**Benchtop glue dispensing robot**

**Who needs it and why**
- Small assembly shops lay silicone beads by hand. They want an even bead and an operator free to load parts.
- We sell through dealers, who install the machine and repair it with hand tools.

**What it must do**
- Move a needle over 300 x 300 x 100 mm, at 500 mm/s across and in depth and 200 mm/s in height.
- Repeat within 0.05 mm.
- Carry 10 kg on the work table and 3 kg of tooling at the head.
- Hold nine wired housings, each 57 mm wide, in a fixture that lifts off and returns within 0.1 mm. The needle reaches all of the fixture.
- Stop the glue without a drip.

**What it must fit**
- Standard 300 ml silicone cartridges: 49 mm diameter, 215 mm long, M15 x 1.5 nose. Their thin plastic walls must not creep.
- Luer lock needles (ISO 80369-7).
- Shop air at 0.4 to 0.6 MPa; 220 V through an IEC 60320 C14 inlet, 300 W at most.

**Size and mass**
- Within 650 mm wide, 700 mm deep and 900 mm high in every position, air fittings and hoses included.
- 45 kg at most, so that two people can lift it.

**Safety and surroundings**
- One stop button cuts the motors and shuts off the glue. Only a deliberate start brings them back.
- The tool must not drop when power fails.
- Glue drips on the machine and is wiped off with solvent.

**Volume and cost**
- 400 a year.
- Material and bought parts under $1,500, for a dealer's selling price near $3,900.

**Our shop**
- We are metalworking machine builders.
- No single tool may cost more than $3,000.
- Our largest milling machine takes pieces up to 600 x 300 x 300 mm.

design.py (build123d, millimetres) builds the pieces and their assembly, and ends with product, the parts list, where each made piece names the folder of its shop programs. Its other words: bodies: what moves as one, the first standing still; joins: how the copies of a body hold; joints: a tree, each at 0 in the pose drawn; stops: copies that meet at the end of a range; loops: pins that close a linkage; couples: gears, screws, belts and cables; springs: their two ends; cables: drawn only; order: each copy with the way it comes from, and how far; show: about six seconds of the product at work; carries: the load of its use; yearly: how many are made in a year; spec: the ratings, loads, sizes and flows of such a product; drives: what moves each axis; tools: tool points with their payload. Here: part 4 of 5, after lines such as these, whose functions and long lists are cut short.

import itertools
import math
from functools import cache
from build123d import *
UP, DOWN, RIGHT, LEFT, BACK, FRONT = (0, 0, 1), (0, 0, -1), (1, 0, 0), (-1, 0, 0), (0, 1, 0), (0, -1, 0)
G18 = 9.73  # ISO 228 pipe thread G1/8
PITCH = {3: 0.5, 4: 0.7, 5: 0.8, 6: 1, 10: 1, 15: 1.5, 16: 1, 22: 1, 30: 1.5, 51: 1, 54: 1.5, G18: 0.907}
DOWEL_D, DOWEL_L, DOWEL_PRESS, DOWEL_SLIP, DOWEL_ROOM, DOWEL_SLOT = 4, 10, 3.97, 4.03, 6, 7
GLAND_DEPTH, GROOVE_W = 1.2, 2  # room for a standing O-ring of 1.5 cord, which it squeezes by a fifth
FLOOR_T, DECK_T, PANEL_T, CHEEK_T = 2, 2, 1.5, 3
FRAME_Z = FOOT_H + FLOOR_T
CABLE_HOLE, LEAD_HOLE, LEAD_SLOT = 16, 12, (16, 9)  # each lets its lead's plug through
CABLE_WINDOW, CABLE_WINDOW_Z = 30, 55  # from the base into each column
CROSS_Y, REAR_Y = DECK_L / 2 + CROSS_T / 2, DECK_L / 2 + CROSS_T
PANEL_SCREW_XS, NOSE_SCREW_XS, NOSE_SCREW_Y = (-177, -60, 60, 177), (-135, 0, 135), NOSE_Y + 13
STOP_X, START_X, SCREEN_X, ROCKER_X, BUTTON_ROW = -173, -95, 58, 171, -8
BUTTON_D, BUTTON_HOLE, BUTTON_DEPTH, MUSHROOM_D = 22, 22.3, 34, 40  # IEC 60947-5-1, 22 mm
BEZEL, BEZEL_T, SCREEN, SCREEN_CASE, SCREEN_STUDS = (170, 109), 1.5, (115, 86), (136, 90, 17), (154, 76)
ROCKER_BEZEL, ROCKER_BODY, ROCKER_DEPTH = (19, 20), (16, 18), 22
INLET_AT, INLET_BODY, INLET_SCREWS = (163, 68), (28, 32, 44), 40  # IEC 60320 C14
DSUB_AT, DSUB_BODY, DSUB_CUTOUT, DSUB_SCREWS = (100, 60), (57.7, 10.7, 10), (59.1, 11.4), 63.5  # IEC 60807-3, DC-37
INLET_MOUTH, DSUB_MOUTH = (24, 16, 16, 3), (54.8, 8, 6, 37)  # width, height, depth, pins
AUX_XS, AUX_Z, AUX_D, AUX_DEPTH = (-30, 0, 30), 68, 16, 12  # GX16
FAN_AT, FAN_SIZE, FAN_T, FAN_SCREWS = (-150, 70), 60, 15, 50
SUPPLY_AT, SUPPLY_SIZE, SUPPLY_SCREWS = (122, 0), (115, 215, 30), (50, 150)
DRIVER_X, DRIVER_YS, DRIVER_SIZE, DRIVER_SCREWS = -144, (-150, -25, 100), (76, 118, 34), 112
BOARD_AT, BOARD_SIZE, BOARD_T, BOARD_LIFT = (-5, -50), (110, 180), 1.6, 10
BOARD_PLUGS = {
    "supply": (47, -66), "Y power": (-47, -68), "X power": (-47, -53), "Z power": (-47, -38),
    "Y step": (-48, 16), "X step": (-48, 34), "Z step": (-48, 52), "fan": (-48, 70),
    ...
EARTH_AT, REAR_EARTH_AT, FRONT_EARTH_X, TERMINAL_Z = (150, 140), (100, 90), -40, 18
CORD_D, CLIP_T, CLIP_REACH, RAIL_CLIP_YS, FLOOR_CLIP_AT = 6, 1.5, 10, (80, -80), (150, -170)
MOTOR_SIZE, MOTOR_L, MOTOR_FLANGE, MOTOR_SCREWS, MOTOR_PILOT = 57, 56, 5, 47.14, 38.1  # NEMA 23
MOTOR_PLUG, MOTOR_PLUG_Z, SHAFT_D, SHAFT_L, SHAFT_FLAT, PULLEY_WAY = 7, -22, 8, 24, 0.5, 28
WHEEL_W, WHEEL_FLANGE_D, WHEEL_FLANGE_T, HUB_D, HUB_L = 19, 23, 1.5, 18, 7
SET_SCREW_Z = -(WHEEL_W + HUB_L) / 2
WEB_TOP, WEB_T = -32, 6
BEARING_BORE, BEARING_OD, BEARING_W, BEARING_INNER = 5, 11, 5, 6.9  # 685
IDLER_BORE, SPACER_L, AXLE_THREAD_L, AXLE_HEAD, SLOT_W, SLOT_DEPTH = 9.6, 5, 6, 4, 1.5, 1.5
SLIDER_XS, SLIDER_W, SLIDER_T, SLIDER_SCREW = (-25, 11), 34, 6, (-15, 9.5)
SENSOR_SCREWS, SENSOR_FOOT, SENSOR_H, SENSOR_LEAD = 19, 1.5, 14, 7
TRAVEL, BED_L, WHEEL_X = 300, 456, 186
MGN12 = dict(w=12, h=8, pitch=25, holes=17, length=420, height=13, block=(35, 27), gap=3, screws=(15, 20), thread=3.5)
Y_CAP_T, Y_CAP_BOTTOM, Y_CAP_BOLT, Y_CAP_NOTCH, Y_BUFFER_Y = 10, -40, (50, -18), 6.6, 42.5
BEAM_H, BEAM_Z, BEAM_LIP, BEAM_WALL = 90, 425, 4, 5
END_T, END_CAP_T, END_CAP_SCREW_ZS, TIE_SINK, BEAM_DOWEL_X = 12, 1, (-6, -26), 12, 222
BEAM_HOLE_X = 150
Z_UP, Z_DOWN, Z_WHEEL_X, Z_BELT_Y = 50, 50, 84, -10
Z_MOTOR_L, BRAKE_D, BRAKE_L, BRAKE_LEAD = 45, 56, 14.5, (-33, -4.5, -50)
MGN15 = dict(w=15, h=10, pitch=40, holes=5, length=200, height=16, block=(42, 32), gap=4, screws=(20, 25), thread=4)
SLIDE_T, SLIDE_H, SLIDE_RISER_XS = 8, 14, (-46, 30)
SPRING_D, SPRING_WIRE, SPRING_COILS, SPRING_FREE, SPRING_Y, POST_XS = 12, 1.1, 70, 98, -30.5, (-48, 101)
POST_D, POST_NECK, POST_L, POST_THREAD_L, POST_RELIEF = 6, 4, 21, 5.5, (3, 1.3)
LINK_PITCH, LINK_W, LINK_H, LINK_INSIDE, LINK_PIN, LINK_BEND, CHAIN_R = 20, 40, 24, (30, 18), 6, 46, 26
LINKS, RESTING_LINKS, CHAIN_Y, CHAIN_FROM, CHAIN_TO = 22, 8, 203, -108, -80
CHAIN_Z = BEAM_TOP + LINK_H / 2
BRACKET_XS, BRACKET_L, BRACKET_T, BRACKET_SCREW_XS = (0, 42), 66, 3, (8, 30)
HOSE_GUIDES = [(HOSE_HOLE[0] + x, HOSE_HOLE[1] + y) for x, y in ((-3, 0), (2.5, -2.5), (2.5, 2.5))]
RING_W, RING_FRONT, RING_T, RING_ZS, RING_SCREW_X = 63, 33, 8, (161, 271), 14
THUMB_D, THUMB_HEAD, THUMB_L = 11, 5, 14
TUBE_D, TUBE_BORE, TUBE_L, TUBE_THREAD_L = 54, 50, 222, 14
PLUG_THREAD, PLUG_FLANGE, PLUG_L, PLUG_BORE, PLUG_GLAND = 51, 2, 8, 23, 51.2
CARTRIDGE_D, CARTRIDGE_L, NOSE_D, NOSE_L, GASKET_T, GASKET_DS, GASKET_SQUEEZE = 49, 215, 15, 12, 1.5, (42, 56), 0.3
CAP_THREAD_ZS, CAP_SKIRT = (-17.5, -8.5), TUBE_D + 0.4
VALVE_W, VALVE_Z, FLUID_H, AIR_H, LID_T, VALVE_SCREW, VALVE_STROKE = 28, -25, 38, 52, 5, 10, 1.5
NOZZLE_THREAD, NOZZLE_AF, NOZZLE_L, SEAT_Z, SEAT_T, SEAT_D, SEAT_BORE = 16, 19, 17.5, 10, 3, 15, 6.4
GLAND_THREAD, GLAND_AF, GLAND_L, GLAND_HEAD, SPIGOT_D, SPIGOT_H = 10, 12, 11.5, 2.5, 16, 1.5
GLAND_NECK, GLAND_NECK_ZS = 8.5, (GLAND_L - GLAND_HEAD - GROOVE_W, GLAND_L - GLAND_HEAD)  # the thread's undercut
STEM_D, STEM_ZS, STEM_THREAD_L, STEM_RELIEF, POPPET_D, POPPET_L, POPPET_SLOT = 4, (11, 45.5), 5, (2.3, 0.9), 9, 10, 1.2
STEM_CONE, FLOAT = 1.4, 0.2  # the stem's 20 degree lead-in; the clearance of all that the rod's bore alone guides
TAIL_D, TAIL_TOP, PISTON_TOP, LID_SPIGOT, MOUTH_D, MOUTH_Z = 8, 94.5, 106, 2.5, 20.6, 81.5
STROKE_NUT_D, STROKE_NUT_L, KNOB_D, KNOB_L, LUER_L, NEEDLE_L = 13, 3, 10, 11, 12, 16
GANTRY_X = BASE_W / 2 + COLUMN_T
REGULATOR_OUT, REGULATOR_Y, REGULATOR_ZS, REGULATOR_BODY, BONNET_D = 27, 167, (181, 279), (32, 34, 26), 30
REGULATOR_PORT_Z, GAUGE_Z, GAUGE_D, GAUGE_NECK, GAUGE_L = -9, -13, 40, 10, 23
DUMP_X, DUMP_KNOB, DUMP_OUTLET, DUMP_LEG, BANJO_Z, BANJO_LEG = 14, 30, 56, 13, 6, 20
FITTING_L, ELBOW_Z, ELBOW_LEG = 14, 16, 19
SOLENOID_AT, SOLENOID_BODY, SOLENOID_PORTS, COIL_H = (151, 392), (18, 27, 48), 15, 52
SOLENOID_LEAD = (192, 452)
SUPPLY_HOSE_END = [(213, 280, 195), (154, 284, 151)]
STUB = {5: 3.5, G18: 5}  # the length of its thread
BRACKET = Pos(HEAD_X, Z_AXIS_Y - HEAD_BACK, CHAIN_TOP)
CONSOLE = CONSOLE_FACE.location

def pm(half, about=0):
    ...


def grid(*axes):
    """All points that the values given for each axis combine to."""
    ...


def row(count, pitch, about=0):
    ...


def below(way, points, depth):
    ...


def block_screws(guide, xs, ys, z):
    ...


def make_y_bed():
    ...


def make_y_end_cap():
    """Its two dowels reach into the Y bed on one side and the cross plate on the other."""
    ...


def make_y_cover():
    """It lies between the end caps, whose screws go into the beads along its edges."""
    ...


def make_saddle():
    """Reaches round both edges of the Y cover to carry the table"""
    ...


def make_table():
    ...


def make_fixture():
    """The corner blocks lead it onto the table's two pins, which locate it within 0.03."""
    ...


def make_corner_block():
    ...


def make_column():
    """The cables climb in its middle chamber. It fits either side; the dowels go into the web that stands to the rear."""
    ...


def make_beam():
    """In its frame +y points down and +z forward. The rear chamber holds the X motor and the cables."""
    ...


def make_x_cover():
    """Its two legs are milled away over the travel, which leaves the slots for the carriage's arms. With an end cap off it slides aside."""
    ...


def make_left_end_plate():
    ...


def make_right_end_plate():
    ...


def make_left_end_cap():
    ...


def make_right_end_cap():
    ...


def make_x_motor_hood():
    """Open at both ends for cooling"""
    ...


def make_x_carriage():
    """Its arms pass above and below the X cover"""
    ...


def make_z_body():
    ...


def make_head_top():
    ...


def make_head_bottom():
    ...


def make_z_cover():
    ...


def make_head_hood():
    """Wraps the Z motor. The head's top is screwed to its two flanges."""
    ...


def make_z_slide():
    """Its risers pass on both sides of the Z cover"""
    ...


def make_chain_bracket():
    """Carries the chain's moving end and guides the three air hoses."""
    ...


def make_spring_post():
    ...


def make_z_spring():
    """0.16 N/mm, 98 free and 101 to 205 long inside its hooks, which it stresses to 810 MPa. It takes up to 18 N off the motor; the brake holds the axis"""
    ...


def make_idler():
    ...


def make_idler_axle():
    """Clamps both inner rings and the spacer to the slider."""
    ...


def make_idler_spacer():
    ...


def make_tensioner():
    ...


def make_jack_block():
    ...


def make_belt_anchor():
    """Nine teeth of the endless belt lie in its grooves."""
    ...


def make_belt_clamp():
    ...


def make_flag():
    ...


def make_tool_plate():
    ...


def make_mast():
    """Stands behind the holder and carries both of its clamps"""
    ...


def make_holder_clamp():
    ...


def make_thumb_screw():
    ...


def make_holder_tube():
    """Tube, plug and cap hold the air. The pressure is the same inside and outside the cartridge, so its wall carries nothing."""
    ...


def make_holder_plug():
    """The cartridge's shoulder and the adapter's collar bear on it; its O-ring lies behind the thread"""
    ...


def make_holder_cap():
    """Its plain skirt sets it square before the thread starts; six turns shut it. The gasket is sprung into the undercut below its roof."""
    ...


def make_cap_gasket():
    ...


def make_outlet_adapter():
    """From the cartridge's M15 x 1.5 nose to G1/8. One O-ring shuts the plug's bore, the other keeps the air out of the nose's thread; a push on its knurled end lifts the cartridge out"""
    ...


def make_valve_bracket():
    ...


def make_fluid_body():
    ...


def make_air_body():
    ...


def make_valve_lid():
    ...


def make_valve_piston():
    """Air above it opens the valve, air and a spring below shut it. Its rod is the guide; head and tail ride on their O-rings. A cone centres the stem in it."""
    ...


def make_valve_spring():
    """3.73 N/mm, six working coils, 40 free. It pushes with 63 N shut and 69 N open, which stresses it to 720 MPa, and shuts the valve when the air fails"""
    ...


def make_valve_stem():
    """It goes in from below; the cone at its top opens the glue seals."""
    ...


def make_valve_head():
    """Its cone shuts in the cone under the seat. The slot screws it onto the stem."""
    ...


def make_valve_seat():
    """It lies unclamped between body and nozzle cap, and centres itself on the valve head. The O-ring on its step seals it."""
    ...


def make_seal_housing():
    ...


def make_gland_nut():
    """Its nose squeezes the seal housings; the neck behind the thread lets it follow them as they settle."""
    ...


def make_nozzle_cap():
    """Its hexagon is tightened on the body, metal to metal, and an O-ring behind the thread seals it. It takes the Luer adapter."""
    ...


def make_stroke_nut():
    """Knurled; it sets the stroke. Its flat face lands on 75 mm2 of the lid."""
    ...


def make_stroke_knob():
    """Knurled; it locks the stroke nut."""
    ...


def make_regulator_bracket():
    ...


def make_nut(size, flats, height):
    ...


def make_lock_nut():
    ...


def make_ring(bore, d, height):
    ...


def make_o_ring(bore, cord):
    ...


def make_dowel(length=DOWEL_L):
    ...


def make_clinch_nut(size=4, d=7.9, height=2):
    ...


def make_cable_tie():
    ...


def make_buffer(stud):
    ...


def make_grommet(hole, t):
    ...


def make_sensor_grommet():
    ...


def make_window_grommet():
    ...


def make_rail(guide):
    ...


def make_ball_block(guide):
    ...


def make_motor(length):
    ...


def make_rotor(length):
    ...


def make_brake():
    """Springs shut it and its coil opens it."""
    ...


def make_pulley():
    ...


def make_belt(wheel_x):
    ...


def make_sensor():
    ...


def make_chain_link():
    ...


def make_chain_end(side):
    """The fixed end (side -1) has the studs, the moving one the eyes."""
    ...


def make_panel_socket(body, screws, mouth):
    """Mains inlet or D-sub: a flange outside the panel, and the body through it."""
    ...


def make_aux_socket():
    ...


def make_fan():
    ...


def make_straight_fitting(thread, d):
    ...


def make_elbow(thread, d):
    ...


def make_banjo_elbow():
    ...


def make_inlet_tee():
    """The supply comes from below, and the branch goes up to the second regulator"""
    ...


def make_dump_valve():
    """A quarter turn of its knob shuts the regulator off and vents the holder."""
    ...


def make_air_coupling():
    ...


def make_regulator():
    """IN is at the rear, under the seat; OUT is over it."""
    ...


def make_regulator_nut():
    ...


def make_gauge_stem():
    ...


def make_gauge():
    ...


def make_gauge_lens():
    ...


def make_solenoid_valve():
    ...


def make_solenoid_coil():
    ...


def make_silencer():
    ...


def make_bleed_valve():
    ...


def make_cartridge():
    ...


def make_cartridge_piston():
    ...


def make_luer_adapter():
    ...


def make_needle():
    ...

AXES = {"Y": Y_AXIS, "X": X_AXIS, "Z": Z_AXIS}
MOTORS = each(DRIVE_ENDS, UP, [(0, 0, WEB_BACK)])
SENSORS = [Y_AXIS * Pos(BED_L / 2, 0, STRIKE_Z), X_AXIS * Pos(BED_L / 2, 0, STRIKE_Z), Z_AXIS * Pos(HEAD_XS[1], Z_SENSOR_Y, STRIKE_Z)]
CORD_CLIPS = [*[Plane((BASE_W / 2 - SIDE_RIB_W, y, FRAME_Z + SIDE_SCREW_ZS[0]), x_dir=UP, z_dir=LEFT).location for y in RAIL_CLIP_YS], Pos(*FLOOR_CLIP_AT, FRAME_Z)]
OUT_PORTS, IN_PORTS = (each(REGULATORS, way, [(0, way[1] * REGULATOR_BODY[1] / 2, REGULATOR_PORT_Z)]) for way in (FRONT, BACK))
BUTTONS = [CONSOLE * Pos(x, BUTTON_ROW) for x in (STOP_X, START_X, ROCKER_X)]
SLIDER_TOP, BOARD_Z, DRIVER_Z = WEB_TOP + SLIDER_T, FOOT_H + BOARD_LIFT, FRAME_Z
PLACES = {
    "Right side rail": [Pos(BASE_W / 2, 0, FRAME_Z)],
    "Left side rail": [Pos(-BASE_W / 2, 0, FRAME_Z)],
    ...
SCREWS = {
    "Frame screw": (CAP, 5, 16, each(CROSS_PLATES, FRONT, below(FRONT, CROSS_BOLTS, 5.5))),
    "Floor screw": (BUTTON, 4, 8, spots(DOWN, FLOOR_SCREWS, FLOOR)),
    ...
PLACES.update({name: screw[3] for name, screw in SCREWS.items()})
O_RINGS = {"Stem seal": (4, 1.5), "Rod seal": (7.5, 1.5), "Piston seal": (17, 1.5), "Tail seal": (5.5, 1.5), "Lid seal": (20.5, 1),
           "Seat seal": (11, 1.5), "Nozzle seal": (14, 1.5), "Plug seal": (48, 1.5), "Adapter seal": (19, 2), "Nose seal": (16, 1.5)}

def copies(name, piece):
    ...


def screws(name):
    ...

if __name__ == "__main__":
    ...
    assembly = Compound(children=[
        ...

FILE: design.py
        *copies("Screen nut", make_nut(3, 5.5, 2.4)),  # Screen nut
        *copies("Mains inlet", make_panel_socket(INLET_BODY, INLET_SCREWS, INLET_MOUTH)),  # Mains inlet
        *copies("IO socket", make_panel_socket(DSUB_BODY, DSUB_SCREWS, DSUB_MOUTH)),  # IO socket

        *copies("Socket nut", make_nut(3, 5.5, 2.4)),  # Socket nut
        *copies("Aux socket", make_aux_socket()),  # Aux socket
        *copies("Aux nut", make_nut(AUX_D, 19, 3)),  # Aux nut
        *copies("Fan", make_fan()),  # Fan
        *copies("Fan nut", make_nut(4, 7, 3.2)),  # Fan nut
        *copies("Y bed", make_y_bed()),  # Y bed
        *copies("Y end cap", make_y_end_cap()),  # Y end cap
        *copies("Bed pin", make_dowel(Y_CAP_T + DOWEL_L)),  # Bed pin
        *copies("Y cover", make_y_cover()),  # Y cover
        *copies("Y buffer", make_buffer(stud=False)),  # Y buffer
        *copies("Saddle", make_saddle()),  # Saddle
        *copies("Table dowel", make_dowel()),  # Table dowel
        *copies("Table", make_table()),  # Table
        *copies("Fixture dowel", make_dowel()),  # Fixture dowel
        *copies("Fixture", make_fixture()),  # Fixture
        *copies("Corner block", make_corner_block()),  # Corner block
        *copies("Rail", make_rail(MGN12)),  # Rail
        *copies("Ball block", make_ball_block(MGN12)),  # Ball block
        *copies("Z rail", make_rail(MGN15)),  # Z rail
        *copies("Z ball block", make_ball_block(MGN15)),  # Z ball block
        *copies("Motor", make_motor(MOTOR_L)),  # Motor
        *copies("Rotor", make_rotor(MOTOR_L)),  # Rotor
        *copies("Z motor", make_motor(Z_MOTOR_L)),  # Z motor
        *copies("Z rotor", make_rotor(Z_MOTOR_L)),  # Z rotor
        *copies("Z brake", make_brake()),  # Z brake
        *copies("Pulley", make_pulley()),  # Pulley
        *copies("Belt", make_belt(WHEEL_X)),  # Belt
        *copies("Z belt", make_belt(Z_WHEEL_X)),  # Z belt
        *copies("Belt anchor", make_belt_anchor()),  # Belt anchor
        *copies("Belt clamp", make_belt_clamp()),  # Belt clamp
        *copies("Tensioner", make_tensioner()),  # Tensioner
        *copies("Jack block", make_jack_block()),  # Jack block
        *copies("Idler spacer", make_idler_spacer()),  # Idler spacer
        *copies("Idler axle", make_idler_axle()),  # Idler axle
        *copies("Idler", make_idler()),  # Idler
        *copies("Bearing inner ring", make_ring(BEARING_BORE, BEARING_INNER, BEARING_W)),  # Bearing inner ring
        *copies("Bearing outer ring", make_ring(BEARING_INNER + 0.4, BEARING_OD, BEARING_W)),  # Bearing outer ring
        *copies("Home sensor", make_sensor()),  # Home sensor
        *copies("Flag", make_flag()),  # Flag
        *copies("Column", make_column()),  # Column
        *copies("Column dowel", make_dowel()),  # Column dowel
        *copies("Window grommet", make_window_grommet()),  # Window grommet
        *copies("Beam grommet", make_grommet(CABLE_HOLE, BEAM_WALL)),  # Beam grommet
        *copies("Sensor grommet", make_sensor_grommet()),  # Sensor grommet
        *copies("Solenoid grommet", make_grommet(LEAD_HOLE, END_CAP_T + END_T)),  # Solenoid grommet
        *copies("Beam dowel", make_dowel()),  # Beam dowel
        *copies("Beam", make_beam()),  # Beam
        *copies("X cover", make_x_cover()),  # X cover
        *copies("Left end plate", make_left_end_plate()),  # Left end plate
        *copies("Right end plate", make_right_end_plate()),  # Right end plate
        *copies("Left end cap", make_left_end_cap()),  # Left end cap
        *copies("Right end cap", make_right_end_cap()),  # Right end cap
        *copies("X buffer", make_buffer(stud=True)),  # X buffer
        *copies("X motor hood", make_x_motor_hood()),  # X motor hood
        *copies("X carriage", make_x_carriage()),  # X carriage
        *copies("Head dowel", make_dowel()),  # Head dowel
        *copies("Z body", make_z_body()),  # Z body
        *copies("Head top", make_head_top()),  # Head top
        *copies("Head bottom", make_head_bottom()),  # Head bottom
        *copies("Z buffer", make_buffer(stud=True)),  # Z buffer
        *copies("Z cover", make_z_cover()),  # Z cover
        *copies("Head hood", make_head_hood()),  # Head hood
        *copies("Hood clinch nut", make_clinch_nut(3, 6.3, 1.5)),  # Hood clinch nut
        *copies("Hood grommet", make_grommet(CABLE_HOLE, PANEL_T)),  # Hood grommet
        *copies("Z slide", make_z_slide()),  # Z slide
        *copies("Spring post", make_spring_post()),  # Spring post
        *copies("Z spring", make_z_spring()),  # Z spring
        *copies("Chain bracket", make_chain_bracket()),  # Chain bracket
        *copies("Hose grommet", make_grommet(CABLE_HOLE, BRACKET_T)),  # Hose grommet
        *copies("Chain anchor", make_chain_end(-1)),  # Chain anchor
        *copies("Chain link", make_chain_link()),  # Chain link
        *copies("Chain end", make_chain_end(1)),  # Chain end
        *copies("Chain end nut", make_lock_nut()),  # Chain end nut
        *copies("Cable tie", make_cable_tie()),  # Cable tie
        *copies("Plate dowel", make_dowel()),  # Plate dowel
        *copies("Tool plate", make_tool_plate()),  # Tool plate
        *copies("Mast", make_mast()),  # Mast
        *copies("Holder clamp", make_holder_clamp()),  # Holder clamp
        *copies("Thumb screw", make_thumb_screw()),  # Thumb screw
        *copies("Holder plug", make_holder_plug()),  # Holder plug
        *copies("Plug seal", make_o_ring(*O_RINGS["Plug seal"])),  # Plug seal
        *copies("Holder tube", make_holder_tube()),  # Holder tube
        *copies("Cartridge", make_cartridge()),  # Cartridge
        *copies("Cartridge piston", make_cartridge_piston()),  # Cartridge piston
        *copies("Outlet adapter", make_outlet_adapter()),  # Outlet adapter
        *copies("Adapter seal", make_o_ring(*O_RINGS["Adapter seal"])),  # Adapter seal
        *copies("Nose seal", make_o_ring(*O_RINGS["Nose seal"])),  # Nose seal
        *copies("Outlet fitting", make_straight_fitting(G18, 6)),  # Outlet fitting
        *copies("Cap gasket", make_cap_gasket()),  # Cap gasket
        *copies("Holder cap", make_holder_cap()),  # Holder cap
        *copies("Bleed valve", make_bleed_valve()),  # Bleed valve
        *copies("Air fitting", make_straight_fitting(G18, 6)),  # Air fitting
        *copies("Valve bracket", make_valve_bracket()),  # Valve bracket
        *copies("Fluid body", make_fluid_body()),  # Fluid body
        *copies("Air cylinder body", make_air_body()),  # Air cylinder body
        *copies("Valve lid", make_valve_lid()),  # Valve lid
        *copies("Valve spring", make_valve_spring()),  # Valve spring
        *copies("Valve piston", make_valve_piston()),  # Valve piston
        *copies("Valve stem", make_valve_stem()),  # Valve stem
        *copies("Valve head", make_valve_head()),  # Valve head
        *copies("Valve seat", make_valve_seat()),  # Valve seat
        *copies("Seat seal", make_o_ring(*O_RINGS["Seat seal"])),  # Seat seal
        *copies("Seal housing", make_seal_housing()),  # Seal housing
        *copies("Stem seal", make_o_ring(*O_RINGS["Stem seal"])),  # Stem seal
        *copies("Gland nut", make_gland_nut()),  # Gland nut
        *copies("Rod seal", make_o_ring(*O_RINGS["Rod seal"])),  # Rod seal
        *copies("Piston seal", make_o_ring(*O_RINGS["Piston seal"])),  # Piston seal
        *copies("Tail seal", make_o_ring(*O_RINGS["Tail seal"])),  # Tail seal
        *copies("Lid seal", make_o_ring(*O_RINGS["Lid seal"])),  # Lid seal
        *copies("Stroke nut", make_stroke_nut()),  # Stroke nut
        *copies("Stroke knob", make_stroke_knob()),  # Stroke knob
        *copies("Nozzle cap", make_nozzle_cap()),  # Nozzle cap
        *copies("Nozzle seal", make_o_ring(*O_RINGS["Nozzle seal"])),  # Nozzle seal
        *copies("Luer adapter", make_luer_adapter()),  # Luer adapter
        *copies("Needle", make_needle()),  # Needle
        *copies("Glue elbow", make_elbow(G18, 6)),  # Glue elbow
        *copies("Air elbow", make_elbow(5, 4)),  # Air elbow
        *copies("Regulator bracket", make_regulator_bracket()),  # Regulator bracket
        *copies("Regulator", make_regulator()),  # Regulator
        *copies("Regulator nut", make_regulator_nut()),  # Regulator nut
        *copies("Gauge stem", make_gauge_stem()),  # Gauge stem
        *copies("Gauge", make_gauge()),  # Gauge
        *copies("Gauge lens", make_gauge_lens()),  # Gauge lens
        *copies("Inlet tee", make_inlet_tee()),  # Inlet tee
        *copies("Tee collet", make_ring(6.1, 13, 2)),  # Tee collet
        *copies("Dump valve", make_dump_valve()),  # Dump valve
        *copies("Dump collet", make_ring(6.1, 13, 2)),  # Dump collet
        *copies("Banjo elbow", make_banjo_elbow()),  # Banjo elbow
        *copies("Solenoid valve", make_solenoid_valve()),  # Solenoid valve
        *copies("Solenoid coil", make_solenoid_coil()),  # Solenoid coil
        *copies("Silencer", make_silencer()),  # Silencer
        *copies("Pilot fitting", make_straight_fitting(G18, 4)),  # Pilot fitting
        *copies("Air coupling", make_air_coupling()),  # Air coupling
        *copies("Coupling collet", make_ring(12, 16, 4)),  # Coupling collet
        *screws("Frame screw"),  # Frame screw
        *screws("Floor screw"),  # Floor screw
        *screws("Foot screw"),  # Foot screw
        *screws("Panel screw"),  # Panel screw
        *screws("Cheek screw"),  # Cheek screw
        *screws("Rear screw"),  # Rear screw
        *screws("Strip screw"),  # Strip screw
        *screws("Socket screw"),  # Socket screw
        *screws("Fan screw"),  # Fan screw
        *screws("Supply screw"),  # Supply screw
        *screws("Clip screw"),  # Clip screw
        *screws("Driver screw"),  # Driver screw
        *screws("Board screw"),  # Board screw
        *screws("Y cap screw"),  # Y cap screw
        *screws("Buffer screw"),  # Buffer screw
        *screws("Y cover screw"),  # Y cover screw
        *screws("Table screw"),  # Table screw
        *screws("Corner screw"),  # Corner screw
        *screws("Rail screw"),  # Rail screw
        *screws("Block screw"),  # Block screw
        *screws("Z rail screw"),  # Z rail screw
        *screws("Z block screw"),  # Z block screw
        *screws("Motor screw"),  # Motor screw
        *screws("Pulley screw"),  # Pulley screw
        *screws("Anchor screw"),  # Anchor screw
        *screws("Belt screw"),  # Belt screw
        *screws("Tensioner screw"),  # Tensioner screw
        *screws("Jack block screw"),  # Jack block screw
        *screws("Jack screw"),  # Jack screw
        *screws("Sensor screw"),  # Sensor screw
        *screws("Flag screw"),  # Flag screw
        *screws("Column screw"),  # Column screw
        *screws("End plate screw"),  # End plate screw
        *screws("Tie bolt"),  # Tie bolt
        *screws("End cap screw"),  # End cap screw
        *screws("X cover screw"),  # X cover screw
        *screws("X hood screw"),  # X hood screw
        *screws("Head screw"),  # Head screw
        *screws("Head bottom screw"),  # Head bottom screw
        *screws("Head top screw"),  # Head top screw
        *screws("Hood screw"),  # Hood screw
        *screws("Hood top screw"),  # Hood top screw
        *screws("Z cover screw"),  # Z cover screw
        *screws("Bracket screw"),  # Bracket screw
        *screws("Chain anchor screw"),  # Chain anchor screw
        *screws("Chain end screw"),  # Chain end screw
        *screws("Plate screw"),  # Plate screw
        *screws("Mast screw"),  # Mast screw
        *screws("Clamp screw"),  # Clamp screw
        *screws("Mount screw"),  # Mount screw
        *screws("Valve fixing screw"),  # Valve fixing screw
        *screws("Valve tie screw"),  # Valve tie screw
        *screws("Regulator screw"),  # Regulator screw
        *screws("Solenoid screw"),  # Solenoid screw
    ])


# ---------------------------------------------------------------- cables and hoses

def spot(place, x=0, y=0, z=0):
    return tuple((place * Pos(x, y, z)).position)


def route(body, radius, *points):
    """A run along straight lines with rounded corners."""
    p = [Vector(q) for q in points]
    ways = [(b - a).normalized() for a, b in zip(p, p[1:])]
    through = [(p[0], ways[0])]
    for k in range(1, len(p) - 1):
        room = min((p[k] - p[k - 1]).length / (1 if k == 1 else 2), (p[k + 1] - p[k]).length / (1 if k == len(p) - 2 else 2))
        half = math.radians(ways[k - 1].get_angle(ways[k])) / 2
        leg = min(radius * math.tan(half), room)
        middle = p[k] + (ways[k] - ways[k - 1]).normalized() * leg * math.tan(half / 2)
        through += [(p[k] - ways[k - 1] * leg, ways[k - 1]), (middle, (ways[k - 1] + ways[k]).normalized()), (p[k] + ways[k] * leg, ways[k])]
    through.append((p[-1], ways[-1]))
    kept = [now for now, then in zip(through, through[1:]) if (then[0] - now[0]).length > 0.5] + through[-1:]
    return [[body, [round(v, 2) for v in at], [round(v, 3) for v in way]] for at, way in kept]


def through_chain(y):
    return [[link_body(k + 1), spot(link, LINK_PITCH / 2, y - CHAIN_Y), tuple(link.x_axis.direction)] for k, link in enumerate(PLACES["Chain link"])]


def link_body(number):
    return "frame" if number <= RESTING_LINKS else f"chain link {number}"


def plug(name, aside=0):
    return BOARD_AT[0] + BOARD_PLUGS[name][0], BOARD_AT[1] + BOARD_PLUGS[name][1] + aside, BOARD_Z + BOARD_T


def driver_terminal(axis, name):
    return DRIVER_X + DRIVER_SIZE[0] / 2 + 6, DRIVER_YS["YXZ".index(axis)] + {"power": -42, "motor": -24, "step": 30}[name], DRIVER_Z + TERMINAL_Z


def supply_terminal(x):
    return SUPPLY_AT[0] + x, SUPPLY_AT[1] + 8 - SUPPLY_SIZE[1] / 2, FRAME_Z + TERMINAL_Z


def rise(start, z, *plan):
    """Up from a terminal to the height z, and on through points in plan."""
    return [start, (*start[:2], z), *[(*p, z) for p in plan]]


def arch(d, start, end, z, *plan):
    return route("frame", 4 * d, *rise(start, z, *plan, end[:2]), end)


def lead(d, through, finish="black rubber"):
    return {"d": d, "finish": finish, "through": through}


def socket(place, way, mouth, clear, root=(0, 0, 0)):
    """A hose's end inside a push-in fitting, and a point in front of it."""
    return [spot(place, *(Vector(root) + Vector(way) * reach)) for reach in (mouth - 6, mouth + clear)]


def straight(place, clear):
    return socket(place, UP, FITTING_L, clear)


def elbow(place, clear):
    return socket(place, BACK, ELBOW_LEG, clear, (0, 0, ELBOW_Z))


def banjo_socket(number, clear):
    return socket(PLACES["Banjo elbow"][number], FRONT, BANJO_LEG, clear, (0, 0, BANJO_Z))


def clipped(number, *ys):
    """Points on the line through a cord clip."""
    x, _, z = spot(CORD_CLIPS[number], CLIP_REACH, 0, CORD_D / 2 + CLIP_T)
    return [(x, y, z) for y in ys]


def lug(number):
    return [spot(PLACES["Earth lug"][number], x, 0, 2.5) for x in (32, 14)]


def guide(number, *heights):
    return [spot(BRACKET, *HOSE_GUIDES[number], z) for z in heights]


MOTOR_PLUGS = [spot(motor, -MOTOR_SIZE / 2 - MOTOR_PLUG, 0, MOTOR_PLUG_Z) for motor in MOTORS]
Z_MOTOR_PLUG = spot(MOTORS[2], -MOTOR_SIZE / 2 - 4.5, 0, MOTOR_PLUG_Z - 4)
BRAKE_PLUG = spot(MOTORS[2], *BRAKE_LEAD)
SENSOR_PLUGS = [spot(sensor, -SENSOR_LEAD, 0, -10) for sensor in SENSORS]
RISER_X, WINDOW_Z, CHAIN_UP = BED_L / 2 - 4, FRAME_Z + CABLE_WINDOW_Z - 8, CHAIN_Z + 2 * CHAIN_R
INLET_BACK = REAR_Y + PANEL_T - INLET_BODY[2]
MOTOR_LANE, BRAKE_LANE, SENSOR_LANE = CHAIN_Y + 3, CHAIN_Y - 1, CHAIN_Y - 4

# Supply rails
#   220 V, 1.4 A: inlet with slow 3.15 A fuse and filter -> two-pole rocker -> power supply, by sheathed cords in three clips.
#   Earth: inlet -> rear panel, whose stud is masked from the powder; inlet -> floor -> power supply and front panel.
#   24 V, 8.8 A: power supply -> controller "supply", fused there with 8 A. It feeds the board's 5 V (0.5 A) and 3.3 V rails, and these branches, each by
#     its own resettable fuse: buttons, relays and brake 0.75 A, "I/O" 0.75 A, the three "aux" 0.5 A, screen 0.5 A, fan 0.2 A, home sensors 0.2 A.
#   24 V switched, 5 A: relays K1 and K2 in series, each dropped by its own contact of the stop button, then a soft start. It feeds the drivers and,
#     by 0.2 A, the solenoid. After a stop or a power cut it stays off until the start button is pressed.
# Loads and inputs
#   Y, X and Z motors, 2.8 A a phase: one driver each (4.2 A), by 4 x 0.5 mm2. Each driver has a "power" pair and a "step" cable (5 V, 0.2 A) from the controller.
#   Z brake, 24 V 7 W: "brake", through a second pole of K1 and of K2 in series, then a transistor that the controller switches on 1 s after the drivers' 24 V
#     has come up, when the Z motor holds. It shuts as the relays drop and stays shut until the start button is pressed.
#   Home sensors, 24 V: "Y home", "X home", "Z home". Z's motor, brake and sensor cables climb the columns and run through the drag chain.
#   Solenoid, 24 V 2.5 W: "solenoid". Fan, 24 V 2 W: "fan". Buttons: "stop" (four cores), "start". Screen, 24 V and RS-232: "screen".
#   Rear sockets: "I/O" and "aux 1" to "aux 3". There are no encoders.
# Air, 0.4 to 0.6 MPa: coupling -> tee -> IN, at the rear of both regulators.
#   Lower OUT -> dump valve -> holder; upper OUT -> solenoid -> both ports of the valve.
#   Without current the solenoid feeds the lower port, which shuts the valve. Without air its spring shuts it.
CABLES = [
    lead(CORD_D, route("frame", 24, (INLET_AT[0] + 5, INLET_BACK, 66), (INLET_AT[0] + 5, 165, 66), *clipped(0, 110, -130), (176, -225, 48), spot(BUTTONS[2], 4, 0, -48), spot(BUTTONS[2], 4, 0, 6 - ROCKER_DEPTH))),
    lead(CORD_D, route("frame", 24, *[Vector(supply_terminal(38)) + Vector(0, y, 3) for y in (0, -22)], *clipped(2, -152, -186), (167, -225, 48), spot(BUTTONS[2], -4, 0, -48), spot(BUTTONS[2], -4, 0, 6 - ROCKER_DEPTH))),
    lead(2.5, route("frame", 10, (EARTH_AT[0] + 4, INLET_BACK, 60), (EARTH_AT[0] + 4, 180, 60), *lug(0)), "green plastic"),
    lead(2.5, route("frame", 10, *rise(supply_terminal(19), 62, (118, -60), (118, EARTH_AT[1])), *lug(1)), "green plastic"),
    lead(2.5, route("frame", 8, (EARTH_AT[0] + 4, INLET_BACK, 66), (EARTH_AT[0] + 4, 192, 66), (132, 192, REAR_EARTH_AT[1]), *lug(3)), "green plastic"),
    lead(2.5, route("frame", 10, *lug(4)[::-1], *grid(FRONT_EARTH_X, (-260, -230), 40), (-20, -200, 24), *grid(57, (-160, 117), 24), *lug(2)), "green plastic"),
    lead(5, arch(5, supply_terminal(-28.5), plug("supply"), 68), "red plastic"),
    *[lead(4, arch(4, plug(f"{axis} power"), driver_terminal(axis, "power"), z), "red plastic") for axis, z in zip(AXES, (58, 58, 63))],
    *[lead(3, arch(3, plug(f"{axis} step"), driver_terminal(axis, "step"), z), "grey plastic") for axis, z in zip(AXES, (69, 54, 56))],
    lead(5, route("frame", 20, *rise(driver_terminal("Y", "motor"), 82, (-86, -130), (-86, 50), (0, 80)), (0, 120, MOTOR_PLUGS[0][2]), MOTOR_PLUGS[0])),
    lead(5, route("frame", 18, *rise(driver_terminal("X", "motor"), 88, (40, 112), (110, 186)), (150, 186, 88), (180, 186, WINDOW_Z), (RISER_X, 186, WINDOW_Z), (RISER_X, 186, BEAM_Z),
                  (150, 186, BEAM_Z), (50, *MOTOR_PLUGS[1][1:]), MOTOR_PLUGS[1])),
    lead(5, route("frame", 17, *rise(driver_terminal("Z", "motor"), 88, (40, 124), (104, 192)), (150, 192, 88), (180, 192, WINDOW_Z), (RISER_X - 1, 191.2, WINDOW_Z), (RISER_X - 1, 191.2, 410),
                  (150, 191.2, 440), (50, MOTOR_LANE, 440), (-BEAM_HOLE_X, MOTOR_LANE, 440), (-BEAM_HOLE_X, MOTOR_LANE, CHAIN_Z), (CHAIN_FROM - 10, MOTOR_LANE, CHAIN_Z))
         + through_chain(MOTOR_LANE) + route("head", 18, (CHAIN_TO - 10, MOTOR_LANE, CHAIN_UP), (CHAIN_TO - 35, MOTOR_LANE, CHAIN_UP), (Z_MOTOR_PLUG[0], MOTOR_LANE, Z_MOTOR_PLUG[2]), Z_MOTOR_PLUG)),
    lead(3, route("frame", 11, *rise(plug("Y home"), 79, (36, 140), (36, SENSOR_PLUGS[0][1]), SENSOR_PLUGS[0][:2]), SENSOR_PLUGS[0]), "grey plastic"),
    lead(3, route("frame", 11, *rise(plug("X home"), WINDOW_Z, (-60, 186), (-RISER_X, 186)), (SENSOR_PLUGS[1][0], 186, 396), (SENSOR_PLUGS[1][0], 191, BEAM_Z), SENSOR_PLUGS[1]), "grey plastic"),
    lead(3, route("frame", 11, *rise(plug("Z home"), WINDOW_Z, (-54, 193), (-RISER_X, 193)), (-RISER_X, 193, 394.2), (-BEAM_HOLE_X, 193, 394.2), (-BEAM_HOLE_X, SENSOR_LANE, CHAIN_Z), (CHAIN_FROM - 10, SENSOR_LANE, CHAIN_Z))
         + through_chain(SENSOR_LANE) + route("head", 12, (CHAIN_TO - 10, SENSOR_LANE, CHAIN_UP), (SENSOR_PLUGS[2][0], SENSOR_LANE, CHAIN_UP), (SENSOR_PLUGS[2][0], 160, CHAIN_UP),
                                              (SENSOR_PLUGS[2][0], 126, SENSOR_PLUGS[2][2]), SENSOR_PLUGS[2]), "grey plastic"),
    lead(3, route("frame", 11, *rise(plug("brake"), WINDOW_Z + 6, (20, 60), (-66, 120), (-66, 189.5), (-RISER_X, 189.5)), (-RISER_X, 189.5, 393), (-190, 189.5, 390), (-BEAM_HOLE_X, 197, 390),
                  (-BEAM_HOLE_X, BRAKE_LANE, CHAIN_Z), (CHAIN_FROM - 10, BRAKE_LANE, CHAIN_Z))
         + through_chain(BRAKE_LANE) + route("head", 12, (CHAIN_TO - 10, BRAKE_LANE, CHAIN_UP), (CHAIN_TO - 35, BRAKE_LANE, CHAIN_UP), (BRAKE_PLUG[0], BRAKE_LANE, BRAKE_PLUG[2]), BRAKE_PLUG)),
    lead(3, route("frame", 11, *rise(plug("solenoid"), WINDOW_Z, (58, 0), (58, 178), (RISER_X + 8, 178)), (RISER_X + 8, SOLENOID_LEAD[0], 200), (RISER_X + 1.5, SOLENOID_LEAD[0], 300),
                  (RISER_X + 1.5, SOLENOID_LEAD[0], 405), (RISER_X - 8, *SOLENOID_LEAD),
                  (GANTRY_X + 14, *SOLENOID_LEAD), (GANTRY_X + 14, SOLENOID_AT[0] + SOLENOID_BODY[1], SOLENOID_LEAD[1]))),
    *[lead(3, route("frame", 12, *rise(plug(name), z, (-90 + 20 * k, -220 - 4 * k)), spot(BUTTONS[k], z=-52), spot(BUTTONS[k], z=-BUTTON_DEPTH))) for k, (name, z) in enumerate((("stop", 50), ("start", 46)))],
    lead(4, route("frame", 15, *rise(plug("screen"), 76, (72, -200)), spot(CONSOLE, SCREEN_X + 6, 0, -50), spot(CONSOLE, SCREEN_X + 6, 0, -SCREEN_CASE[2] - 5)), "grey plastic"),
    *[lead(1.5, route("frame", 8, *rise(plug("fan", s), 48 - s, (-72, 170), (-90, 228), (FAN_AT[0] + s, 222)), (FAN_AT[0] + s, 222, FAN_AT[1]), (FAN_AT[0] + s, REAR_Y + 2 - FAN_T, FAN_AT[1])), finish)
      for s, finish in zip(pm(1.25), ("red plastic", "black plastic"))],
    lead(4, route("frame", 16, *rise(plug("I/O"), DSUB_AT[1], (50, 120), (DSUB_AT[0], 170), (DSUB_AT[0], REAR_Y + PANEL_T - DSUB_BODY[2]))), "grey plastic"),
    *[lead(2.5, route("frame", 9, *rise(plug(f"aux {k + 1}"), 52 + 4 * k, (38 + 3 * k, 140), (38 + 3 * k, 200)), (38 + 3 * k, 226, 50 - 3 * k), (x, 226, 50 - 3 * k), (x, 226, AUX_Z), (x, REAR_Y + PANEL_T - AUX_DEPTH, AUX_Z)), "grey plastic") for k, x in enumerate(AUX_XS[:2])],
    lead(2.5, route("frame", 10, *rise(plug("aux 3"), AUX_Z, (44, 140), (44, 212), (AUX_XS[2], 228), (AUX_XS[2], REAR_Y + PANEL_T - AUX_DEPTH))), "grey plastic"),

    lead(8, route("frame", 32, *elbow(IN_PORTS[0], 35), (280, 270, 118), (262, 276, 230), *SUPPLY_HOSE_END, spot(PLACES["Air coupling"][0], z=16)), "clear"),
    lead(6, route("frame", 24, *socket(IN_PORTS[0], FRONT, ELBOW_LEG, 14, (0, 0, ELBOW_Z)), *banjo_socket(0, 14)[::-1]), "clear"),
    lead(6, route("frame", 24, *banjo_socket(1, 30), (302, 104, 222), *banjo_socket(2, 11)[::-1]), "clear"),
    lead(6, route("frame", 24, *socket(OUT_PORTS[0], BACK, DUMP_LEG, 22, (DUMP_X, 0, DUMP_OUTLET)), (250, 150, 240), (250, 240, 254), (170, 236, 253), (120, 236, 251))
         + route("head", 60, *guide(0, -60, 35), (-110, 175, 642))
         + route("tool", 34, (-124, 112, 698), (-134, 74, 726), (-151, 40, 726), *straight(PLACES["Air fitting"][0], 15)[::-1]), "clear"),
    *[lead(4, route("frame", 30, *straight(PLACES["Pilot fitting"][k], 62 + 6 * k), (222, 241 + 6 * k, 318)) + route("frame", 110, (215, 241 + 6 * k, 310), (168, 242 + 5 * k, 262), (120, 242 + 5 * k, 253))
           + route("head", 15, *guide(k + 1, -60, 16 + 4 * k), (-77, 180, 560 + 4 * k), (-70, 84, 553 + 4 * k))
           + route("tool", 40, (-77, 50 - 5 * k, 500), (-84, 46 - 5 * k, 450), *elbow(PLACES["Air elbow"][k], 40 - 30 * k)[::-1]), "clear") for k in (0, 1)],
    lead(6, route("tool", 40, *straight(PLACES["Outlet fitting"][0], 25), *elbow(PLACES["Glue elbow"][0], 25)[::-1]), "clear"),  # PTFE glue tube
]


# ---------------------------------------------------------------- pieces

def every(*names):
    return [f"{name}-{k + 1}" for name in names for k in range(len(PLACES[name]))]


def part(name, k, parts):
    """The k-th of equal shares of a piece's copies."""
    each_share = len(PLACES[name]) // parts
    return every(name)[k * each_share:(k + 1) * each_share]


def of(axis, *names):
    """The copies that belong to one axis. X and Y share rails, blocks, belts and motors; Z has its own."""
    own = {"Rail": "Z rail", "Ball block": "Z ball block", "Rail screw": "Z rail screw", "Block screw": "Z block screw", "Belt": "Z belt", "Motor": "Z motor", "Rotor": "Z rotor"}
    return [copy for name in names for copy in (every(own[name]) if axis == "Z" and name in own else part(name, "YXZ".index(axis), 2 if name in own else 3))]


def made(material, finish, *names):
    return {name: {"folder": name.lower().replace(" ", "_"), "material": material, "finish": finish} for name in names}


def bought(what, material, finish, grams, threads=()):
    return {"bought": what, "material": material, "finish": finish, "grams": grams, **({"threads": threads} if threads else {})}


def thread(male, d, way, points, depth):
    return [{"male": male, "d": d, "pitch": PITCH[d], "from": list(p), "to": list(q)} for p, q in zip(points, below(way, points, depth))]


def stub(d, length=None, z=0):
    return thread(True, d, UP, [(0, 0, z)], length or STUB[d])


def nut_thread(d, top, depth):
    return thread(False, d, UP, [(0, 0, top)], depth)


PLATE, PROFILE, SHEET, STAINLESS = "aluminium 6061-T6", "aluminium 6063-T6", "aluminium 5052-H32", "stainless steel 303"
SILVER, WHITE, GOLD, BLACK, NICKEL = "aluminium", "#e6e3e1 paint", "#b9771a anodised aluminium", "#141414 anodised aluminium", "nickel"
STEPPER = "hybrid stepper motor NEMA 23, 57 x 56, 1.2 N m, 2.8 A"
BRAKE_STEPPER = "high-torque stepper motor NEMA 23, 57 x 45, 1.2 N m, 2.8 A, with flat power-off brake 1.3 N m, 24 V 7 W"
GUIDE_12, GUIDE_15, CHAIN = "linear guide MGN12C, rail 420", "linear guide MGN15C, rail 200", "drag chain 18 x 30, R26, 22 links with ends"
STOP, START = "emergency stop switch 22 mm, 40 mm mushroom, twist release, 2 NC 24 V 3 A", "push button switch 22 mm, momentary, NO 24 V 3 A"
ROCKER, HMI = "rocker switch, two poles, lit, 250 V 6 A", "touchscreen display 5.7 inch, 24 V 5 W, RS-232, with memory card"
REGULATOR, GAUGE = "air pressure regulator G1/8, 0.05 to 0.7 MPa, with panel nut", "pressure gauge 40 mm, 1 MPa, G1/8"
PILOT, CARTRIDGE, TEE = "solenoid valve 5/2, 4V110-06, 24 V 2.5 W", "silicone cartridge 300 ml, full", "push-in branch tee G1/8, 8 and 6 mm"
DUMP = "venting hand valve 3/2, banjo G1/8 to push-in 6 mm"

PIECES = {
    **made(PROFILE, WHITE, "Right side rail", "Left side rail"),
    **made(PROFILE, SILVER, "Y bed", "Y cover", "Column", "Beam", "X cover", "Z body"),
    **made(PLATE, SILVER, "Y end cap", "Saddle", "Table", "Left end plate", "Right end plate", "X carriage", "Head top", "Head bottom", "Z slide", "Idler", "Jack block",
           "Belt anchor", "Tool plate", "Mast", "Holder clamp", "Valve bracket", "Nozzle cap"),
    **made(PLATE, GOLD, "Fluid body", "Air cylinder body", "Valve lid"),
    **made(PLATE, BLACK, "Holder tube", "Holder plug", "Holder cap"),
    **made(SHEET, SILVER, "Left end cap", "Right end cap", "X motor hood", "Z cover", "Head hood", "Chain bracket"),
    **made("steel DC01", WHITE, "Deck sheet", "Rear panel", "Rear strip", "Console cheek"),
    **made("mild steel S235", "black paint", "Regulator bracket"),
    **made("alloy steel 42CrMo4", "blackened steel", "Idler axle", "Spring post"),
    **made("steel DC01", "zinc steel", "Flag", "Belt clamp"),
    **made("mild steel S235", "zinc steel", "Cross plate", "Rear cross plate", "Tensioner"),
    **made("galvanised steel DX51D", "zinc steel", "Floor"),
    **made("stainless steel 304", "stainless steel", "Front panel"),
    **made(STAINLESS, "stainless steel", "Idler spacer", "Thumb screw", "Outlet adapter", "Valve piston", "Valve stem", "Valve head", "Stroke nut", "Stroke knob"),
    **made("brass C360", "brass", "Gland nut"),
    **made("PTFE", "white plastic", "Valve seat", "Seal housing"),
    **made("phenolic laminate", "#c4661c plastic", "Fixture", "Corner block"),
    **made("rubber NBR", "black rubber", "Cap gasket"),
    **made("spring steel", "steel", "Z spring", "Valve spring"),
    **made("FR4", "green plastic", "Controller board"),

    **{name: {"bought": f"{standard} M{size}x{length}"} for name, (standard, size, length, _) in SCREWS.items()},
    **{name: {"bought": f"ORING {bore}x{cord}"} for name, (bore, cord) in O_RINGS.items()},
    **{name: {"bought": f"ISO2338 {DOWEL_D}x{DOWEL_L}"} for name in PLACES if name.endswith("dowel")},
    **{name: {"bought": standard} for name, standard in {
        "Floor clinch nut": "CLINCH M4", "Hood clinch nut": "CLINCH M3", "Standoff": f"STANDOFF M3x{BOARD_LIFT}",
        "Earth nut": "ISO4032 M4", "Fan nut": "ISO4032 M4", "Screen nut": "ISO4032 M3", "Socket nut": "ISO4032 M3", "Chain end nut": "ISO10511 M3",
        "Bed pin": f"ISO2338 {DOWEL_D}x{Y_CAP_T + DOWEL_L}", "Bearing inner ring": "BEARING 685", "Bearing outer ring": "BEARING 685"}.items()},
    # The hardened kinds that are sold for stainless sheet, such as the front panel
    **{name: {"bought": standard, "material": "stainless steel 420", "finish": "stainless steel"} for name, standard in (("Panel clinch nut", "CLINCH M4"), ("Earth stud", "STUD M4x12"))},

    "Foot": bought("rubber foot 30 x 18 with steel bush", "rubber", "black rubber", 13),
    "Y buffer": bought("polyurethane buffer 10 x 20, 90 Shore A, M4 female", "TPU", "black rubber", 2, nut_thread(4, 7.5, 7.5)),
    **{name: bought("polyurethane buffer 10 x 20, 90 Shore A, M3 stud", "TPU", "black rubber", 2, stub(3, 4.5)) for name in ("X buffer", "Z buffer")},
    "Hood grommet": bought("cable grommet for a 16 mm hole in 1.5 mm", "rubber", "black rubber", 0.6),
    "Hose grommet": bought("cable grommet for a 16 mm hole in 3 mm", "rubber", "black rubber", 0.7),
    "Beam grommet": bought("cable grommet for a 16 mm hole in 5 mm", "rubber", "black rubber", 0.9),
    "Sensor grommet": bought("slit oval grommet for a 9 x 16 mm hole in 6 mm", "rubber", "black rubber", 1.1),
    "Solenoid grommet": bought("slit sleeve grommet for a 12 mm hole, 16 long", "rubber", "black rubber", 1.1),
    "Window grommet": bought("grommet strip for a 9 mm edge, 115 long", "rubber", "black rubber", 3),
    "Cord clip": bought("cable clamp, P-clip for a 6 mm cord", "PA6", "black plastic", 0.5),
    "Cable tie": {**bought("cable tie 2.5 x 100", "PA6", "black plastic", 0.2), "flexible": True},
    "Toothed washer": bought("toothed lock washer DIN 6798 A, M4", "spring steel", "zinc steel", 0.14),
    "Rail": bought(GUIDE_12, "steel", "steel", 270),
    "Ball block": bought(GUIDE_12, "steel", "steel", 34, thread(False, 3, UP, block_screws(MGN12, 0, 0, MGN12["height"]), MGN12["thread"])),
    "Z rail": bought(GUIDE_15, "steel", "steel", 210),
    "Z ball block": bought(GUIDE_15, "steel", "steel", 59, thread(False, 3, UP, block_screws(MGN15, 0, 0, MGN15["height"]), MGN15["thread"])),
    "Motor": bought(STEPPER, "steel", "black paint", 540),
    "Rotor": bought(STEPPER, "steel", "steel", 190),
    "Z motor": bought(BRAKE_STEPPER, "steel", "black paint", 400),
    "Z rotor": bought(BRAKE_STEPPER, "steel", "steel", 130),
    "Z brake": bought(BRAKE_STEPPER, "steel", "zinc steel", 200),
    "Pulley": bought("timing pulley HTD 3M, 20 teeth, 15 wide, bore 8", "aluminium", SILVER, 16, thread(False, 4, RIGHT, [(HUB_D / 2, 0, SET_SCREW_Z)], 5) + thread(False, 4, BACK, [(0, HUB_D / 2, SET_SCREW_Z)], 5)),
    "Belt": bought("timing belt HTD 804-3M-15", "rubber", "black rubber", 30),
    "Z belt": bought("timing belt HTD 396-3M-15", "rubber", "black rubber", 15),
    "Home sensor": bought("slotted optical sensor, 5 mm gap, 5 to 24 V, NPN", "PC", "black plastic", 2),
    "Chain anchor": bought(CHAIN, "PA6", "black plastic", 7),
    "Chain link": bought(CHAIN, "PA6", "black plastic", 7),
    "Chain end": bought(CHAIN, "PA6", "black plastic", 7),

    "Earth lug": bought("ring terminal M4", "copper", "tin", 1.2),
    "Power supply": bought("switching power supply 220 V to 24 V 8.8 A 200 W, LRS-200-24", "aluminium", SILVER, 660, thread(False, 4, DOWN, grid(pm(SUPPLY_SCREWS[0] / 2), pm(SUPPLY_SCREWS[1] / 2), 0), 6)),
    "Stepper driver": bought("microstep driver DM542, 24 V 4.2 A", "aluminium", "black paint", 280),
    "Stop switch": bought(STOP, "stainless steel", "stainless steel", 32, stub(BUTTON_D, 14)),
    "Stop mushroom": bought(STOP, "PC", "#c8281e plastic", 16),
    "Start switch": bought(START, "stainless steel", "stainless steel", 32, stub(BUTTON_D, 14)),
    "Start cap": bought(START, "PC", "#1c5c3a plastic", 3),
    "Button nut": bought("panel nut M22 x 1", "brass", NICKEL, 4, nut_thread(BUTTON_D, 3, 3)),
    "Power switch": bought(ROCKER, "PA6 V0", "black plastic", 6),
    "Power rocker": bought(ROCKER, "PC V0", "#1f9a28 plastic", 1.5),
    "Touchscreen": bought(HMI, "ABS", "#3a55a0 plastic", 380, thread(True, 3, UP, grid(pm(SCREEN_STUDS[0] / 2), pm(SCREEN_STUDS[1] / 2), 0), 6)),
    "Screen glass": bought(HMI, "glass", "#4c3a48 plastic", 48),
    "Screen gasket": bought(HMI, "rubber", "black rubber", 0.7),
    "Mains inlet": bought("mains inlet IEC C14 with filter and fuse, 250 V 3.15 A", "PA6 V0", "black plastic", 65),
    "IO socket": bought("D-sub connector, 37 pins", "steel", NICKEL, 22),
    "Aux socket": bought("round connector GX16, 4 pins", "zinc", NICKEL, 11, stub(AUX_D, 7)),
    "Aux nut": bought("panel nut M16 x 1", "brass", NICKEL, 2.8, nut_thread(AUX_D, 3, 3)),
    "Fan": bought("fan 60 x 15, 24 V 2 W", "PBT-GF30", "black plastic", 40),

    "Cartridge": bought(CARTRIDGE, "HDPE", "white plastic", 350, stub(NOSE_D, NOSE_L)),
    "Cartridge piston": bought(CARTRIDGE, "HDPE", "white plastic", 7),
    "Outlet fitting": bought("tube fitting G1/8, 6 mm", "stainless steel", "stainless steel", 10, stub(G18)),
    "Air fitting": bought("push-in fitting G1/8, 6 mm", "brass", NICKEL, 10, stub(G18)),
    "Pilot fitting": bought("push-in fitting G1/8, 4 mm", "brass", NICKEL, 9, stub(G18)),
    "Bleed valve": bought("bleed valve M5", "brass", NICKEL, 6, stub(5)),
    "Glue elbow": bought("tube elbow G1/8, 6 mm", "PP", "#2846b4 plastic", 7, stub(G18)),
    "Air elbow": bought("push-in elbow M5, 4 mm", "brass", NICKEL, 12, stub(5)),
    "Banjo elbow": bought("push-in banjo elbow G1/8, 6 mm", "PBT-GF30", "black plastic", 12, stub(G18)),
    "Inlet tee": bought(TEE, "PBT-GF30", "black plastic", 16, stub(G18)),
    "Tee collet": bought(TEE, "acetal (POM)", "#4060c8 plastic", 0.3),
    "Dump valve": bought(DUMP, "PBT-GF30", "black plastic", 35, stub(G18)),
    "Dump collet": bought(DUMP, "acetal (POM)", "#4060c8 plastic", 0.3),
    "Air coupling": bought("push-in plug coupling, 8 mm", "PBT-GF30", "black plastic", 7),
    "Coupling collet": bought("push-in plug coupling, 8 mm", "acetal (POM)", "#2846b4 plastic", 0.5),
    "Luer adapter": bought("Luer lock adapter M6, with seal", "brass", NICKEL, 6, stub(6, 6, 6)),
    "Needle": bought("dispensing needle 18 G, Luer lock", "stainless steel", "stainless steel", 0.8),
    "Regulator": bought(REGULATOR, "zinc", "black plastic", 160, stub(BONNET_D, 12, 12) + thread(False, G18, RIGHT, [(REGULATOR_BODY[0] / 2, 0, GAUGE_Z)], 7)
                        + [t for way in (FRONT, BACK) for t in thread(False, G18, way, [(0, way[1] * REGULATOR_BODY[1] / 2, REGULATOR_PORT_Z)], 7)]),
    "Regulator nut": bought("panel nut M30 x 1.5", "acetal (POM)", "#a8202c plastic", 3.5, nut_thread(BONNET_D, 9, 9)),
    "Gauge stem": bought(GAUGE, "brass", "brass", 14, stub(G18)),
    "Gauge": bought(GAUGE, "steel", "black paint", 45),
    "Gauge lens": bought(GAUGE, "PC", "clear", 3.5),
    "Solenoid valve": bought(PILOT, "aluminium", SILVER, 65, [t for way, n in ((FRONT, 3), (BACK, 2)) for t in thread(False, G18, way, grid(SOLENOID_BODY[0] / 2, way[1] * SOLENOID_BODY[1] / 2, row(n, SOLENOID_PORTS)), 6.5)]),
    "Solenoid coil": bought(PILOT, "PA6-GF30", "black plastic", 60),
    "Silencer": bought("sintered silencer G1/8", "brass", "brass", 9, stub(G18)),
}
for name in ("Panel screw", "Cheek screw", "Rear screw", "Strip screw", "Y cover screw", "X cover screw", "End cap screw", "Z cover screw", "Head top screw", "Head bottom screw", "Hood screw", "Hood top screw",
             "Plate screw", "Mast screw"):
    PIECES[name]["finish"] = "zinc steel"
for name, planned in {
    "Idler axle": stub(5, AXLE_THREAD_L + 1.5, 2), "Tensioner": nut_thread(5, SLIDER_T, SLIDER_T),
    "Spring post": stub(4, POST_THREAD_L - 1.3, -1.3),
    "Z body": thread(False, 4, UP, [(POST_XS[1], SPRING_Y, WEB_TOP)], WEB_T), "Z slide": thread(False, 4, UP, [(POST_XS[0], SPRING_Y, SLIDE_T)], SLIDE_T),
    "Thumb screw": stub(4, THUMB_L - 2, THUMB_L - 2), "Holder clamp": thread(False, 4, FRONT, [(0, -RING_FRONT, 0)], RING_FRONT - TUBE_D / 2),
    "Holder plug": stub(PLUG_THREAD, PLUG_L - PLUG_FLANGE - GROOVE_W, PLUG_L), "Holder tube": nut_thread(PLUG_THREAD, PLUG_L, PLUG_L - GROOVE_W) + stub(TUBE_D, TUBE_THREAD_L - 1, TUBE_L - 1),
    "Holder cap": nut_thread(TUBE_D, CAP_THREAD_ZS[1], CAP_THREAD_ZS[1] - CAP_THREAD_ZS[0]),
    "Fluid body": nut_thread(NOZZLE_THREAD, SEAT_Z - 1, SEAT_Z - 1 - GROOVE_W) + nut_thread(GLAND_THREAD, FLUID_H + SPIGOT_H, 7.5),
    "Nozzle cap": stub(NOZZLE_THREAD, 7 - GROOVE_W, 7), "Gland nut": stub(GLAND_THREAD, 5, GLAND_NECK_ZS[0]),
    "Valve stem": stub(3, STEM_THREAD_L - 0.9, STEM_ZS[0] - 0.9) + stub(3, STEM_THREAD_L - 0.9, STEM_ZS[1] + STEM_CONE + STEM_THREAD_L), "Valve head": nut_thread(3, 0, STEM_THREAD_L + 1),
    "Valve piston": nut_thread(3, STEM_ZS[1] + STEM_CONE + STEM_THREAD_L + 1, STEM_THREAD_L + 1) + stub(5, PISTON_TOP - TAIL_TOP, PISTON_TOP),
    "Stroke nut": nut_thread(5, STROKE_NUT_L, STROKE_NUT_L), "Stroke knob": nut_thread(5, KNOB_L, KNOB_L),
}.items():
    PIECES[name]["threads"] = planned


# ---------------------------------------------------------------- order of assembly

def put(names, way=None, travel=40):
    return {"put": names if isinstance(names, list) else every(names), **({"from": list(way), "travel": travel} if way else {})}


def fit(names, travel=None, side=1):
    """Steps that bring copies in along their own axes."""
    ways = {}
    for copy in names if isinstance(names, list) else every(names):
        name, number = copy.rsplit("-", 1)
        ways.setdefault(tuple(round(side * v, 4) + 0 for v in PLACES[name][int(number) - 1].z_axis.direction), []).append(copy)
    return [put(same, way, travel or (SCREWS[name][2] + 2 if name in SCREWS else 12)) for way, same in ways.items()]


def unit(name, steps, way, travel):
    return [{"group": name, "steps": steps}, put([f"@{name}"], way, travel)]


def drive_steps(axis, carriage):
    """Guides, motor, idler, belt and carriage go onto an axis' bed."""
    along, up = tuple(AXES[axis].x_axis.direction), tuple(AXES[axis].z_axis.direction)
    rings = list(zip(of(axis, "Bearing inner ring"), of(axis, "Bearing outer ring")))
    return [
        put(of(axis, "Rail"), up), *fit(of(axis, "Rail screw")), put(of(axis, "Ball block"), along, BED_L),
        *unit(f"{axis} motor", [put(of(axis, "Motor", "Rotor") + every("Z brake") * (axis == "Z")), put(of(axis, "Pulley"), up), *fit(of(axis, "Pulley screw"))], [-v for v in up], 90), *fit(of(axis, "Motor screw")),
        put(of(axis, "Tensioner", "Jack block"), up), *fit(of(axis, "Jack block screw")), *fit(of(axis, "Idler spacer"), 40),
        *unit(f"{axis} idler", [put(of(axis, "Idler")), *[put(list(pair), up) for pair in rings]], up, 40), *fit(of(axis, "Idler axle"), 40),
        {"group": f"{axis} belt", "steps": [put(of(axis, "Belt anchor")), {"put": of(axis, "Belt"), "in_place": "wound"}, *fit(of(axis, "Belt clamp")), *fit(of(axis, "Belt screw"))]},
        put([f"@{axis} belt"], up), *fit(of(axis, "Jack screw")), *fit(of(axis, "Tensioner screw")),
        *unit(f"{axis} carriage", [*carriage, put(of(axis, "Flag"), along), *fit(of(axis, "Flag screw"))], up, 50), *fit(of(axis, "Block screw")), *fit(of(axis, "Anchor screw")),
    ]


def sensor_steps(axis):
    return [put(of(axis, "Home sensor"), [-v for v in AXES[axis].x_axis.direction]), *fit(of(axis, "Sensor screw"))]


def regulator_steps(k, fittings):
    own = lambda *names: [f"{name}-{k + 1}" for name in names]
    return [*unit(f"regulator {k + 1}", [put(own("Regulator")), put(own("Gauge stem", "Gauge", "Gauge lens"), RIGHT), *fittings], DOWN, 50), put(own("Regulator nut"), UP, 44)]


# Set screws, idler axles, spring posts, the valve's stem and all screws of guides, motors and carriages take medium threadlocker.
# The valve's piston is pressed down on its spring by hand while the stem is screwed into it.
# The belts are set to 50 N a strand. Air and glue fittings come with their seals. O-rings and the holder cap's thread take silicone grease.
# The leads come with their plugs. They are laid and plugged in from above, with the machine on its feet, before the deck sheets slide in.
ORDER = [
    put("Y bed"), put(["Sensor grommet-1"], UP), *drive_steps("Y", [put("Saddle"), *fit("Table dowel")]),
    *unit("rear Y cap", [put(["Y end cap-1"]), *fit(part("Bed pin", 0, 2), 20), *sensor_steps("Y"), *fit(part("Y buffer", 0, 2)), *fit(part("Buffer screw", 0, 2))], BACK, 30),
    *unit("front Y cap", [put(["Y end cap-2"]), *fit(part("Bed pin", 1, 2), 20), *fit(part("Y buffer", 1, 2)), *fit(part("Buffer screw", 1, 2))], FRONT, 30), *fit("Y cap screw"),
    *unit("front plate", [put("Cross plate"), *fit(part("Frame dowel", 0, 2))], FRONT, 40), put("Left side rail", BACK),
    *unit("right rail", [put("Right side rail"), *fit(every("Cord clip")[:2]), *fit(every("Clip screw")[:2])], BACK, 40),
    *unit("rear plate", [put("Rear cross plate"), *fit(part("Frame dowel", 1, 2))], BACK, 40), *fit("Frame screw"),
    *unit("floor", [
        put("Floor"), *fit("Floor clinch nut"), put([*every("Standoff"), "Earth stud-1"], DOWN), put("Power supply", UP), *fit("Supply screw"), put("Stepper driver", UP), *fit("Driver screw"),
        put("Controller board", UP), *fit("Board screw"), *[put([copy], UP) for copy in ("Toothed washer-1", "Earth lug-1", "Earth lug-2", "Earth lug-3", "Earth nut-1")],
        *fit(["Cord clip-3"]), *fit(["Clip screw-3"])], DOWN, 60),
    *fit(every("Floor screw")[:-len(NOSE_SCREW_XS)]), put("Foot", DOWN), *fit("Foot screw"),
    put("Y cover", UP), *fit("Y cover screw"), *unit("table", [put("Table"), *fit("Fixture dowel")], UP, 40), *fit("Table screw"), put("Corner block", UP), *fit("Corner screw"),

    *[s for k, way in enumerate((RIGHT, LEFT)) for s in unit(f"column {k + 1}", [put(part("Column", k, 2)), *fit(part("Column dowel", k, 2))], way, 40)],
    *fit("Column screw"), *fit("Window grommet", side=-1), *fit("Beam dowel"),
    *unit("beam", [
        put("Beam"), put(["Sensor grommet-2"], FRONT), put("Beam grommet", UP), *drive_steps("X", [put("X carriage"), *fit("Head dowel")]),
        *unit("left beam end", [put("Left end plate"), *sensor_steps("X"), *fit(part("X buffer", 0, 2))], LEFT, 30),
        *unit("right beam end", [put("Right end plate"), *fit(part("X buffer", 1, 2))], RIGHT, 30), *fit("End plate screw"),
        put("X motor hood", BACK), *fit("X hood screw")], UP, 30),
    *fit("Tie bolt"), put("X cover", FRONT), *fit("X cover screw"), put("Left end cap", LEFT), put("Right end cap", RIGHT), *fit("End cap screw"), put("Solenoid grommet", RIGHT),

    *unit("head", [
        put("Z body"), *fit(["Spring post-1"], 40), *drive_steps("Z", [put("Z slide"), *fit(["Spring post-2"]), *fit("Plate dowel", side=-1)]),
        *unit("head bottom", [put("Head bottom"), *fit(["Z buffer-1"])], DOWN, 25), *fit("Head bottom screw"),
        *unit("head top", [put("Head top"), *sensor_steps("Z"), *fit(["Z buffer-2"])], UP, 25), *fit("Head top screw"),
        *unit("hood", [put("Head hood"), *fit("Hood clinch nut"), *fit("Hood grommet", side=-1)], BACK, 80), *fit("Hood screw"), *fit("Hood top screw")], FRONT, 110),
    *fit("Head screw"), put("Z spring", FRONT), put("Z cover", FRONT), *fit("Z cover screw"),
    *unit("drag chain", [put("Chain anchor"), *[{"put": [link], "in_place": "opened"} for link in every("Chain link", "Chain end")]], UP, 110),  # it comes snapped together
